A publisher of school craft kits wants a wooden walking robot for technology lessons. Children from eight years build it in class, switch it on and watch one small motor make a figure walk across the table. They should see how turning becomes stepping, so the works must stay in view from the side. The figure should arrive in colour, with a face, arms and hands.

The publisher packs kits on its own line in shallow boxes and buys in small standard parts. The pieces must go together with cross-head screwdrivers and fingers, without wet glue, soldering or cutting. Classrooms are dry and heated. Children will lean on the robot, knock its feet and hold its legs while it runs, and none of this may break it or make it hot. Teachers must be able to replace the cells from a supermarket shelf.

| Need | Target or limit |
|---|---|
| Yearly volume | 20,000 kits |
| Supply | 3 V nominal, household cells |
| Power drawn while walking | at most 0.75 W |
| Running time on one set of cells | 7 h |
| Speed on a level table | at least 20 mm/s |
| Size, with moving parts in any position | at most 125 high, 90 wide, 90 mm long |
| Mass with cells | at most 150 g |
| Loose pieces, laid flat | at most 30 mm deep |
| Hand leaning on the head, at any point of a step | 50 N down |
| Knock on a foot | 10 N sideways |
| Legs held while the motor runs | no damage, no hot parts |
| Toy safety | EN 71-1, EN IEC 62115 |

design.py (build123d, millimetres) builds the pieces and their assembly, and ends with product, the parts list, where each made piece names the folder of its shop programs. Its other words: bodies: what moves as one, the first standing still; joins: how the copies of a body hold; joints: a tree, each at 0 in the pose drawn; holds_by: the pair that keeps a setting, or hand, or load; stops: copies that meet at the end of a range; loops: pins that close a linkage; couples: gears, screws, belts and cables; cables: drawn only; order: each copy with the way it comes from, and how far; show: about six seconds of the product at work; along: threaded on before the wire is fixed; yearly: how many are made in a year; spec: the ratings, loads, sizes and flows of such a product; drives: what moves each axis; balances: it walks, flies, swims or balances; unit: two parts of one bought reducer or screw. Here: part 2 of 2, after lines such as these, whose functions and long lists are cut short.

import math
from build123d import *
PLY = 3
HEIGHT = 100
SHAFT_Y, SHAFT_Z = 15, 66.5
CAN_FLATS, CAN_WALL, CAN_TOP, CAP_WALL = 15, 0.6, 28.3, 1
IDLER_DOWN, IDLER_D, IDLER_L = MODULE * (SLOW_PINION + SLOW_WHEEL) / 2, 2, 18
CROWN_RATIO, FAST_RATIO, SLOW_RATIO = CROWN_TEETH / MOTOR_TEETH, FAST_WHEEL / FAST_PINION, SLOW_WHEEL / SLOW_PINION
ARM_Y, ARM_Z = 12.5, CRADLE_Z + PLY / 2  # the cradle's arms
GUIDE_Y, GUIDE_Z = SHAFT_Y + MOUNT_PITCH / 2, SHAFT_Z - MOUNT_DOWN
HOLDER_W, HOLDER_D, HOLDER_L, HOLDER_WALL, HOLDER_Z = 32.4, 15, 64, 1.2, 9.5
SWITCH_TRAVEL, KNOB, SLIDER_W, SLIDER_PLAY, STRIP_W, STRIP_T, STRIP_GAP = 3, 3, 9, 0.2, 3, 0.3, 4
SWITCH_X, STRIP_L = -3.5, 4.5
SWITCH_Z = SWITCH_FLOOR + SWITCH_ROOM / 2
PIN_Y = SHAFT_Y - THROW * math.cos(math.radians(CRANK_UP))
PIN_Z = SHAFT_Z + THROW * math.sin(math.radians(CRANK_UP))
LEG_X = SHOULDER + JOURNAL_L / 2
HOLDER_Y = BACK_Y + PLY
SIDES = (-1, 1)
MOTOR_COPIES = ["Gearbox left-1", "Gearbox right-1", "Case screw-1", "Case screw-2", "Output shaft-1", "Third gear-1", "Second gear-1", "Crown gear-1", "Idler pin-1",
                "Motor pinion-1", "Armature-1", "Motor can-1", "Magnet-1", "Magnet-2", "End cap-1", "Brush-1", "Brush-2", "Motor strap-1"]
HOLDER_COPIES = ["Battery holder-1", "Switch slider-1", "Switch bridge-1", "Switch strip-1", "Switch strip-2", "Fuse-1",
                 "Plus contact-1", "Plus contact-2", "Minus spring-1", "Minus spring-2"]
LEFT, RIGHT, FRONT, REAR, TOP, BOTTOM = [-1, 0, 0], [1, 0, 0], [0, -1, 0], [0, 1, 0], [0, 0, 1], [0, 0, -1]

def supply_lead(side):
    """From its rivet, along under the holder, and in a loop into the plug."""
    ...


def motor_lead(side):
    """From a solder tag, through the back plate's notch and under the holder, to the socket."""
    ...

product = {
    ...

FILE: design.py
    "joints": [
        {"name": "crank", "type": "hinge", "on": "body", "moves": "crankshaft", "at": [0, SHAFT_Y, SHAFT_Z], "axis": LEFT},
        {"name": "left leg", "type": "hinge", "on": "crankshaft", "moves": "left leg", "at": [-LEG_X, PIN_Y, PIN_Z], "axis": LEFT},
        {"name": "right leg", "type": "hinge", "on": "crankshaft", "moves": "right leg", "at": [LEG_X, PIN_Y, PIN_Z], "axis": LEFT},
        {"name": "third gear", "type": "hinge", "on": "body", "moves": "third gear", "at": [5, SHAFT_Y, SHAFT_Z - IDLER_DOWN], "axis": LEFT},
        {"name": "second gear", "type": "hinge", "on": "body", "moves": "second gear", "at": [0, SHAFT_Y, SHAFT_Z], "axis": LEFT},
        {"name": "crown gear", "type": "hinge", "on": "body", "moves": "crown gear", "at": [-3, SHAFT_Y, SHAFT_Z - IDLER_DOWN], "axis": LEFT},
        {"name": "rotor", "type": "hinge", "on": "body", "moves": "rotor", "at": [0, SHAFT_Y, SHAFT_Z - CAN_TOP], "axis": TOP},
        # the bridge is a sprung leaf, drawn flat, which presses the slider against the holder and keeps it set
        {"name": "switch", "type": "slide", "on": "body", "moves": "switch", "at": [SWITCH_X, HOLDER_Y + HOLDER_D - 2, HOLDER_Z + SWITCH_Z], "axis": RIGHT,
         "range": [0, SWITCH_TRAVEL], "holds_by": ["Switch slider-1", "Battery holder-1"]},
    ],
    "stops": [{"joint": "switch", "at": end, "between": ["Switch slider-1", "Battery holder-1"]} for end in (0, SWITCH_TRAVEL)],
    "loops": [
        {"between": [leg, "body"], "type": "slot", "at": [side * LEG_X, GUIDE_Y, GUIDE_Z], "axis": LEFT, "along": [0, PIN_Y - GUIDE_Y, PIN_Z - GUIDE_Z]}
        for leg, side in zip(("left leg", "right leg"), SIDES)
    ],
    "couples": [
        {"follows": "third gear", "drive": "crank", "ratio": -SLOW_RATIO, "between": ["Third gear-1", "Output shaft-1"], "unit": True},
        {"follows": "second gear", "drive": "third gear", "ratio": -SLOW_RATIO, "between": ["Second gear-1", "Third gear-1"], "unit": True},
        {"follows": "crown gear", "drive": "second gear", "ratio": -FAST_RATIO, "between": ["Crown gear-1", "Second gear-1"], "unit": True},
        {"follows": "rotor", "drive": "crown gear", "ratio": CROWN_RATIO, "between": ["Motor pinion-1", "Crown gear-1"], "unit": True},
    ],
    # With 3 V on its tags it runs free at 90 rpm and 0.15 A, and stalls at 0.039 N m and 1 A. Cells, leads and fuse add 0.85 ohm to
    # its 3, so peak is its torque at 0.78 A; rated is its torque at the fuse's hold current. Walking takes 0.004 N m rms, 0.008 at most.
    "drives": [{"joint": "crank", "by": ["Motor can-1", "Armature-1"], "rated": 0.007, "peak": 0.029, "speed": 540, "brake": False}],
    "balances": True,
    # One rail: 3 V from two AA cells in series, 0.22 A walking and 0.78 A stalled. The slide switch, which is the stop, and the
    # 0.5 ohm fuse lie in the link between the cells, shut in the holder, so no bare metal outside it is unfused. The fuse holds 0.3 A
    # and is sure to open at 0.6 A, which a stall draws from cells down to 2.4 V. The holder's red lead goes through the plug to
    # one brush; the black lead returns from the other. The leads are 26 AWG, and the taped socket keeps a pull off the motor's tags.
    # The motor needs no driver, and there is no brake, encoder or sensor.
    "cables": [make(side) for make in (supply_lead, motor_lead) for side in SIDES],
    "order": [
        {"put": ["Motor cradle-1"]},
        {"put": MOTOR_COPIES, "from": FRONT, "travel": 30},
        {"put": ["Upright-1"], "from": LEFT, "travel": 25},
        {"put": ["Upright-2"], "from": RIGHT, "travel": 25},
        {"put": ["Top plate-1"], "from": TOP, "travel": 10},
        {"put": ["Frame screw-4", "Frame screw-5"], "from": TOP, "travel": 12},
        {"group": "back", "steps": [
            {"put": ["Back plate-1"]},
            {"put": ["Holder screw-1", "Holder screw-2"], "from": FRONT, "travel": 10},
            {"put": HOLDER_COPIES, "from": REAR, "travel": 10},
            {"put": ["Holder nut-1", "Holder nut-2"], "from": REAR, "travel": 20},
        ]},
        {"put": ["@back"], "from": REAR, "travel": 10},
        {"put": ["Frame screw-6"], "from": REAR, "travel": 12},
        {"put": ["Front plate-1"], "from": FRONT, "travel": 18},
        {"put": ["Frame screw-1", "Frame screw-2", "Frame screw-3"], "from": FRONT, "travel": 22},
        {"put": ["Foot plate-1"], "from": BOTTOM, "travel": 10},
        {"put": ["Foot screw-1", "Foot screw-2"], "from": BOTTOM, "travel": 16},
        {"put": ["Socket tape-1"], "from": TOP, "travel": 20},
        {"put": ["Socket-1"], "from": TOP, "travel": 20},
        {"put": ["Plug-1"], "from": RIGHT, "travel": 20},
        {"put": ["Guide rod-1"], "from": RIGHT, "travel": 72},
        *[{"put": [f"{piece}-{n}"], "from": way, "travel": 30} for piece in ("Spacer", "Crank", "Crank screw", "Side leg", "Pivot screw", "Guide nut")
          for n, way in ((1, LEFT), (2, RIGHT))],
        {"put": ["Cell-1", "Cell-2"], "from": REAR, "travel": 40},
    ],
    "show": [
        {"move": {"switch": SWITCH_TRAVEL}, "seconds": 0.4},
        {"move": {"crank": 7 * 360}, "seconds": 5.2, "steady": True},
        {"move": {"switch": 0}, "seconds": 0.4},
    ],
    "spec": {"grams": 139, "volts": 3, "watts": 0.75, "run_hours": 7, "size": [None, None, HEIGHT], "loads": [
        {"on": "Front plate-1", "newtons": 50, "way": BOTTOM, "at": [0, PLY / 2, HEIGHT]},  # a hand leans on the head
        *[{"on": f"Side leg-{n}", "newtons": 25, "way": TOP, "at": [side * LEG_X, SHAFT_Y, PLY]} for n, side in ((1, -1), (2, 1))],  # the same hand, while it stands on its legs
        {"on": "Side leg-1", "newtons": 10, "way": RIGHT, "at": [-LEG_X, ARM_Y, PLY]},  # a knock on the sole
        {"joint": "crank", "newton_metres": 0.039},  # the legs are held while the motor runs
    ]},
}
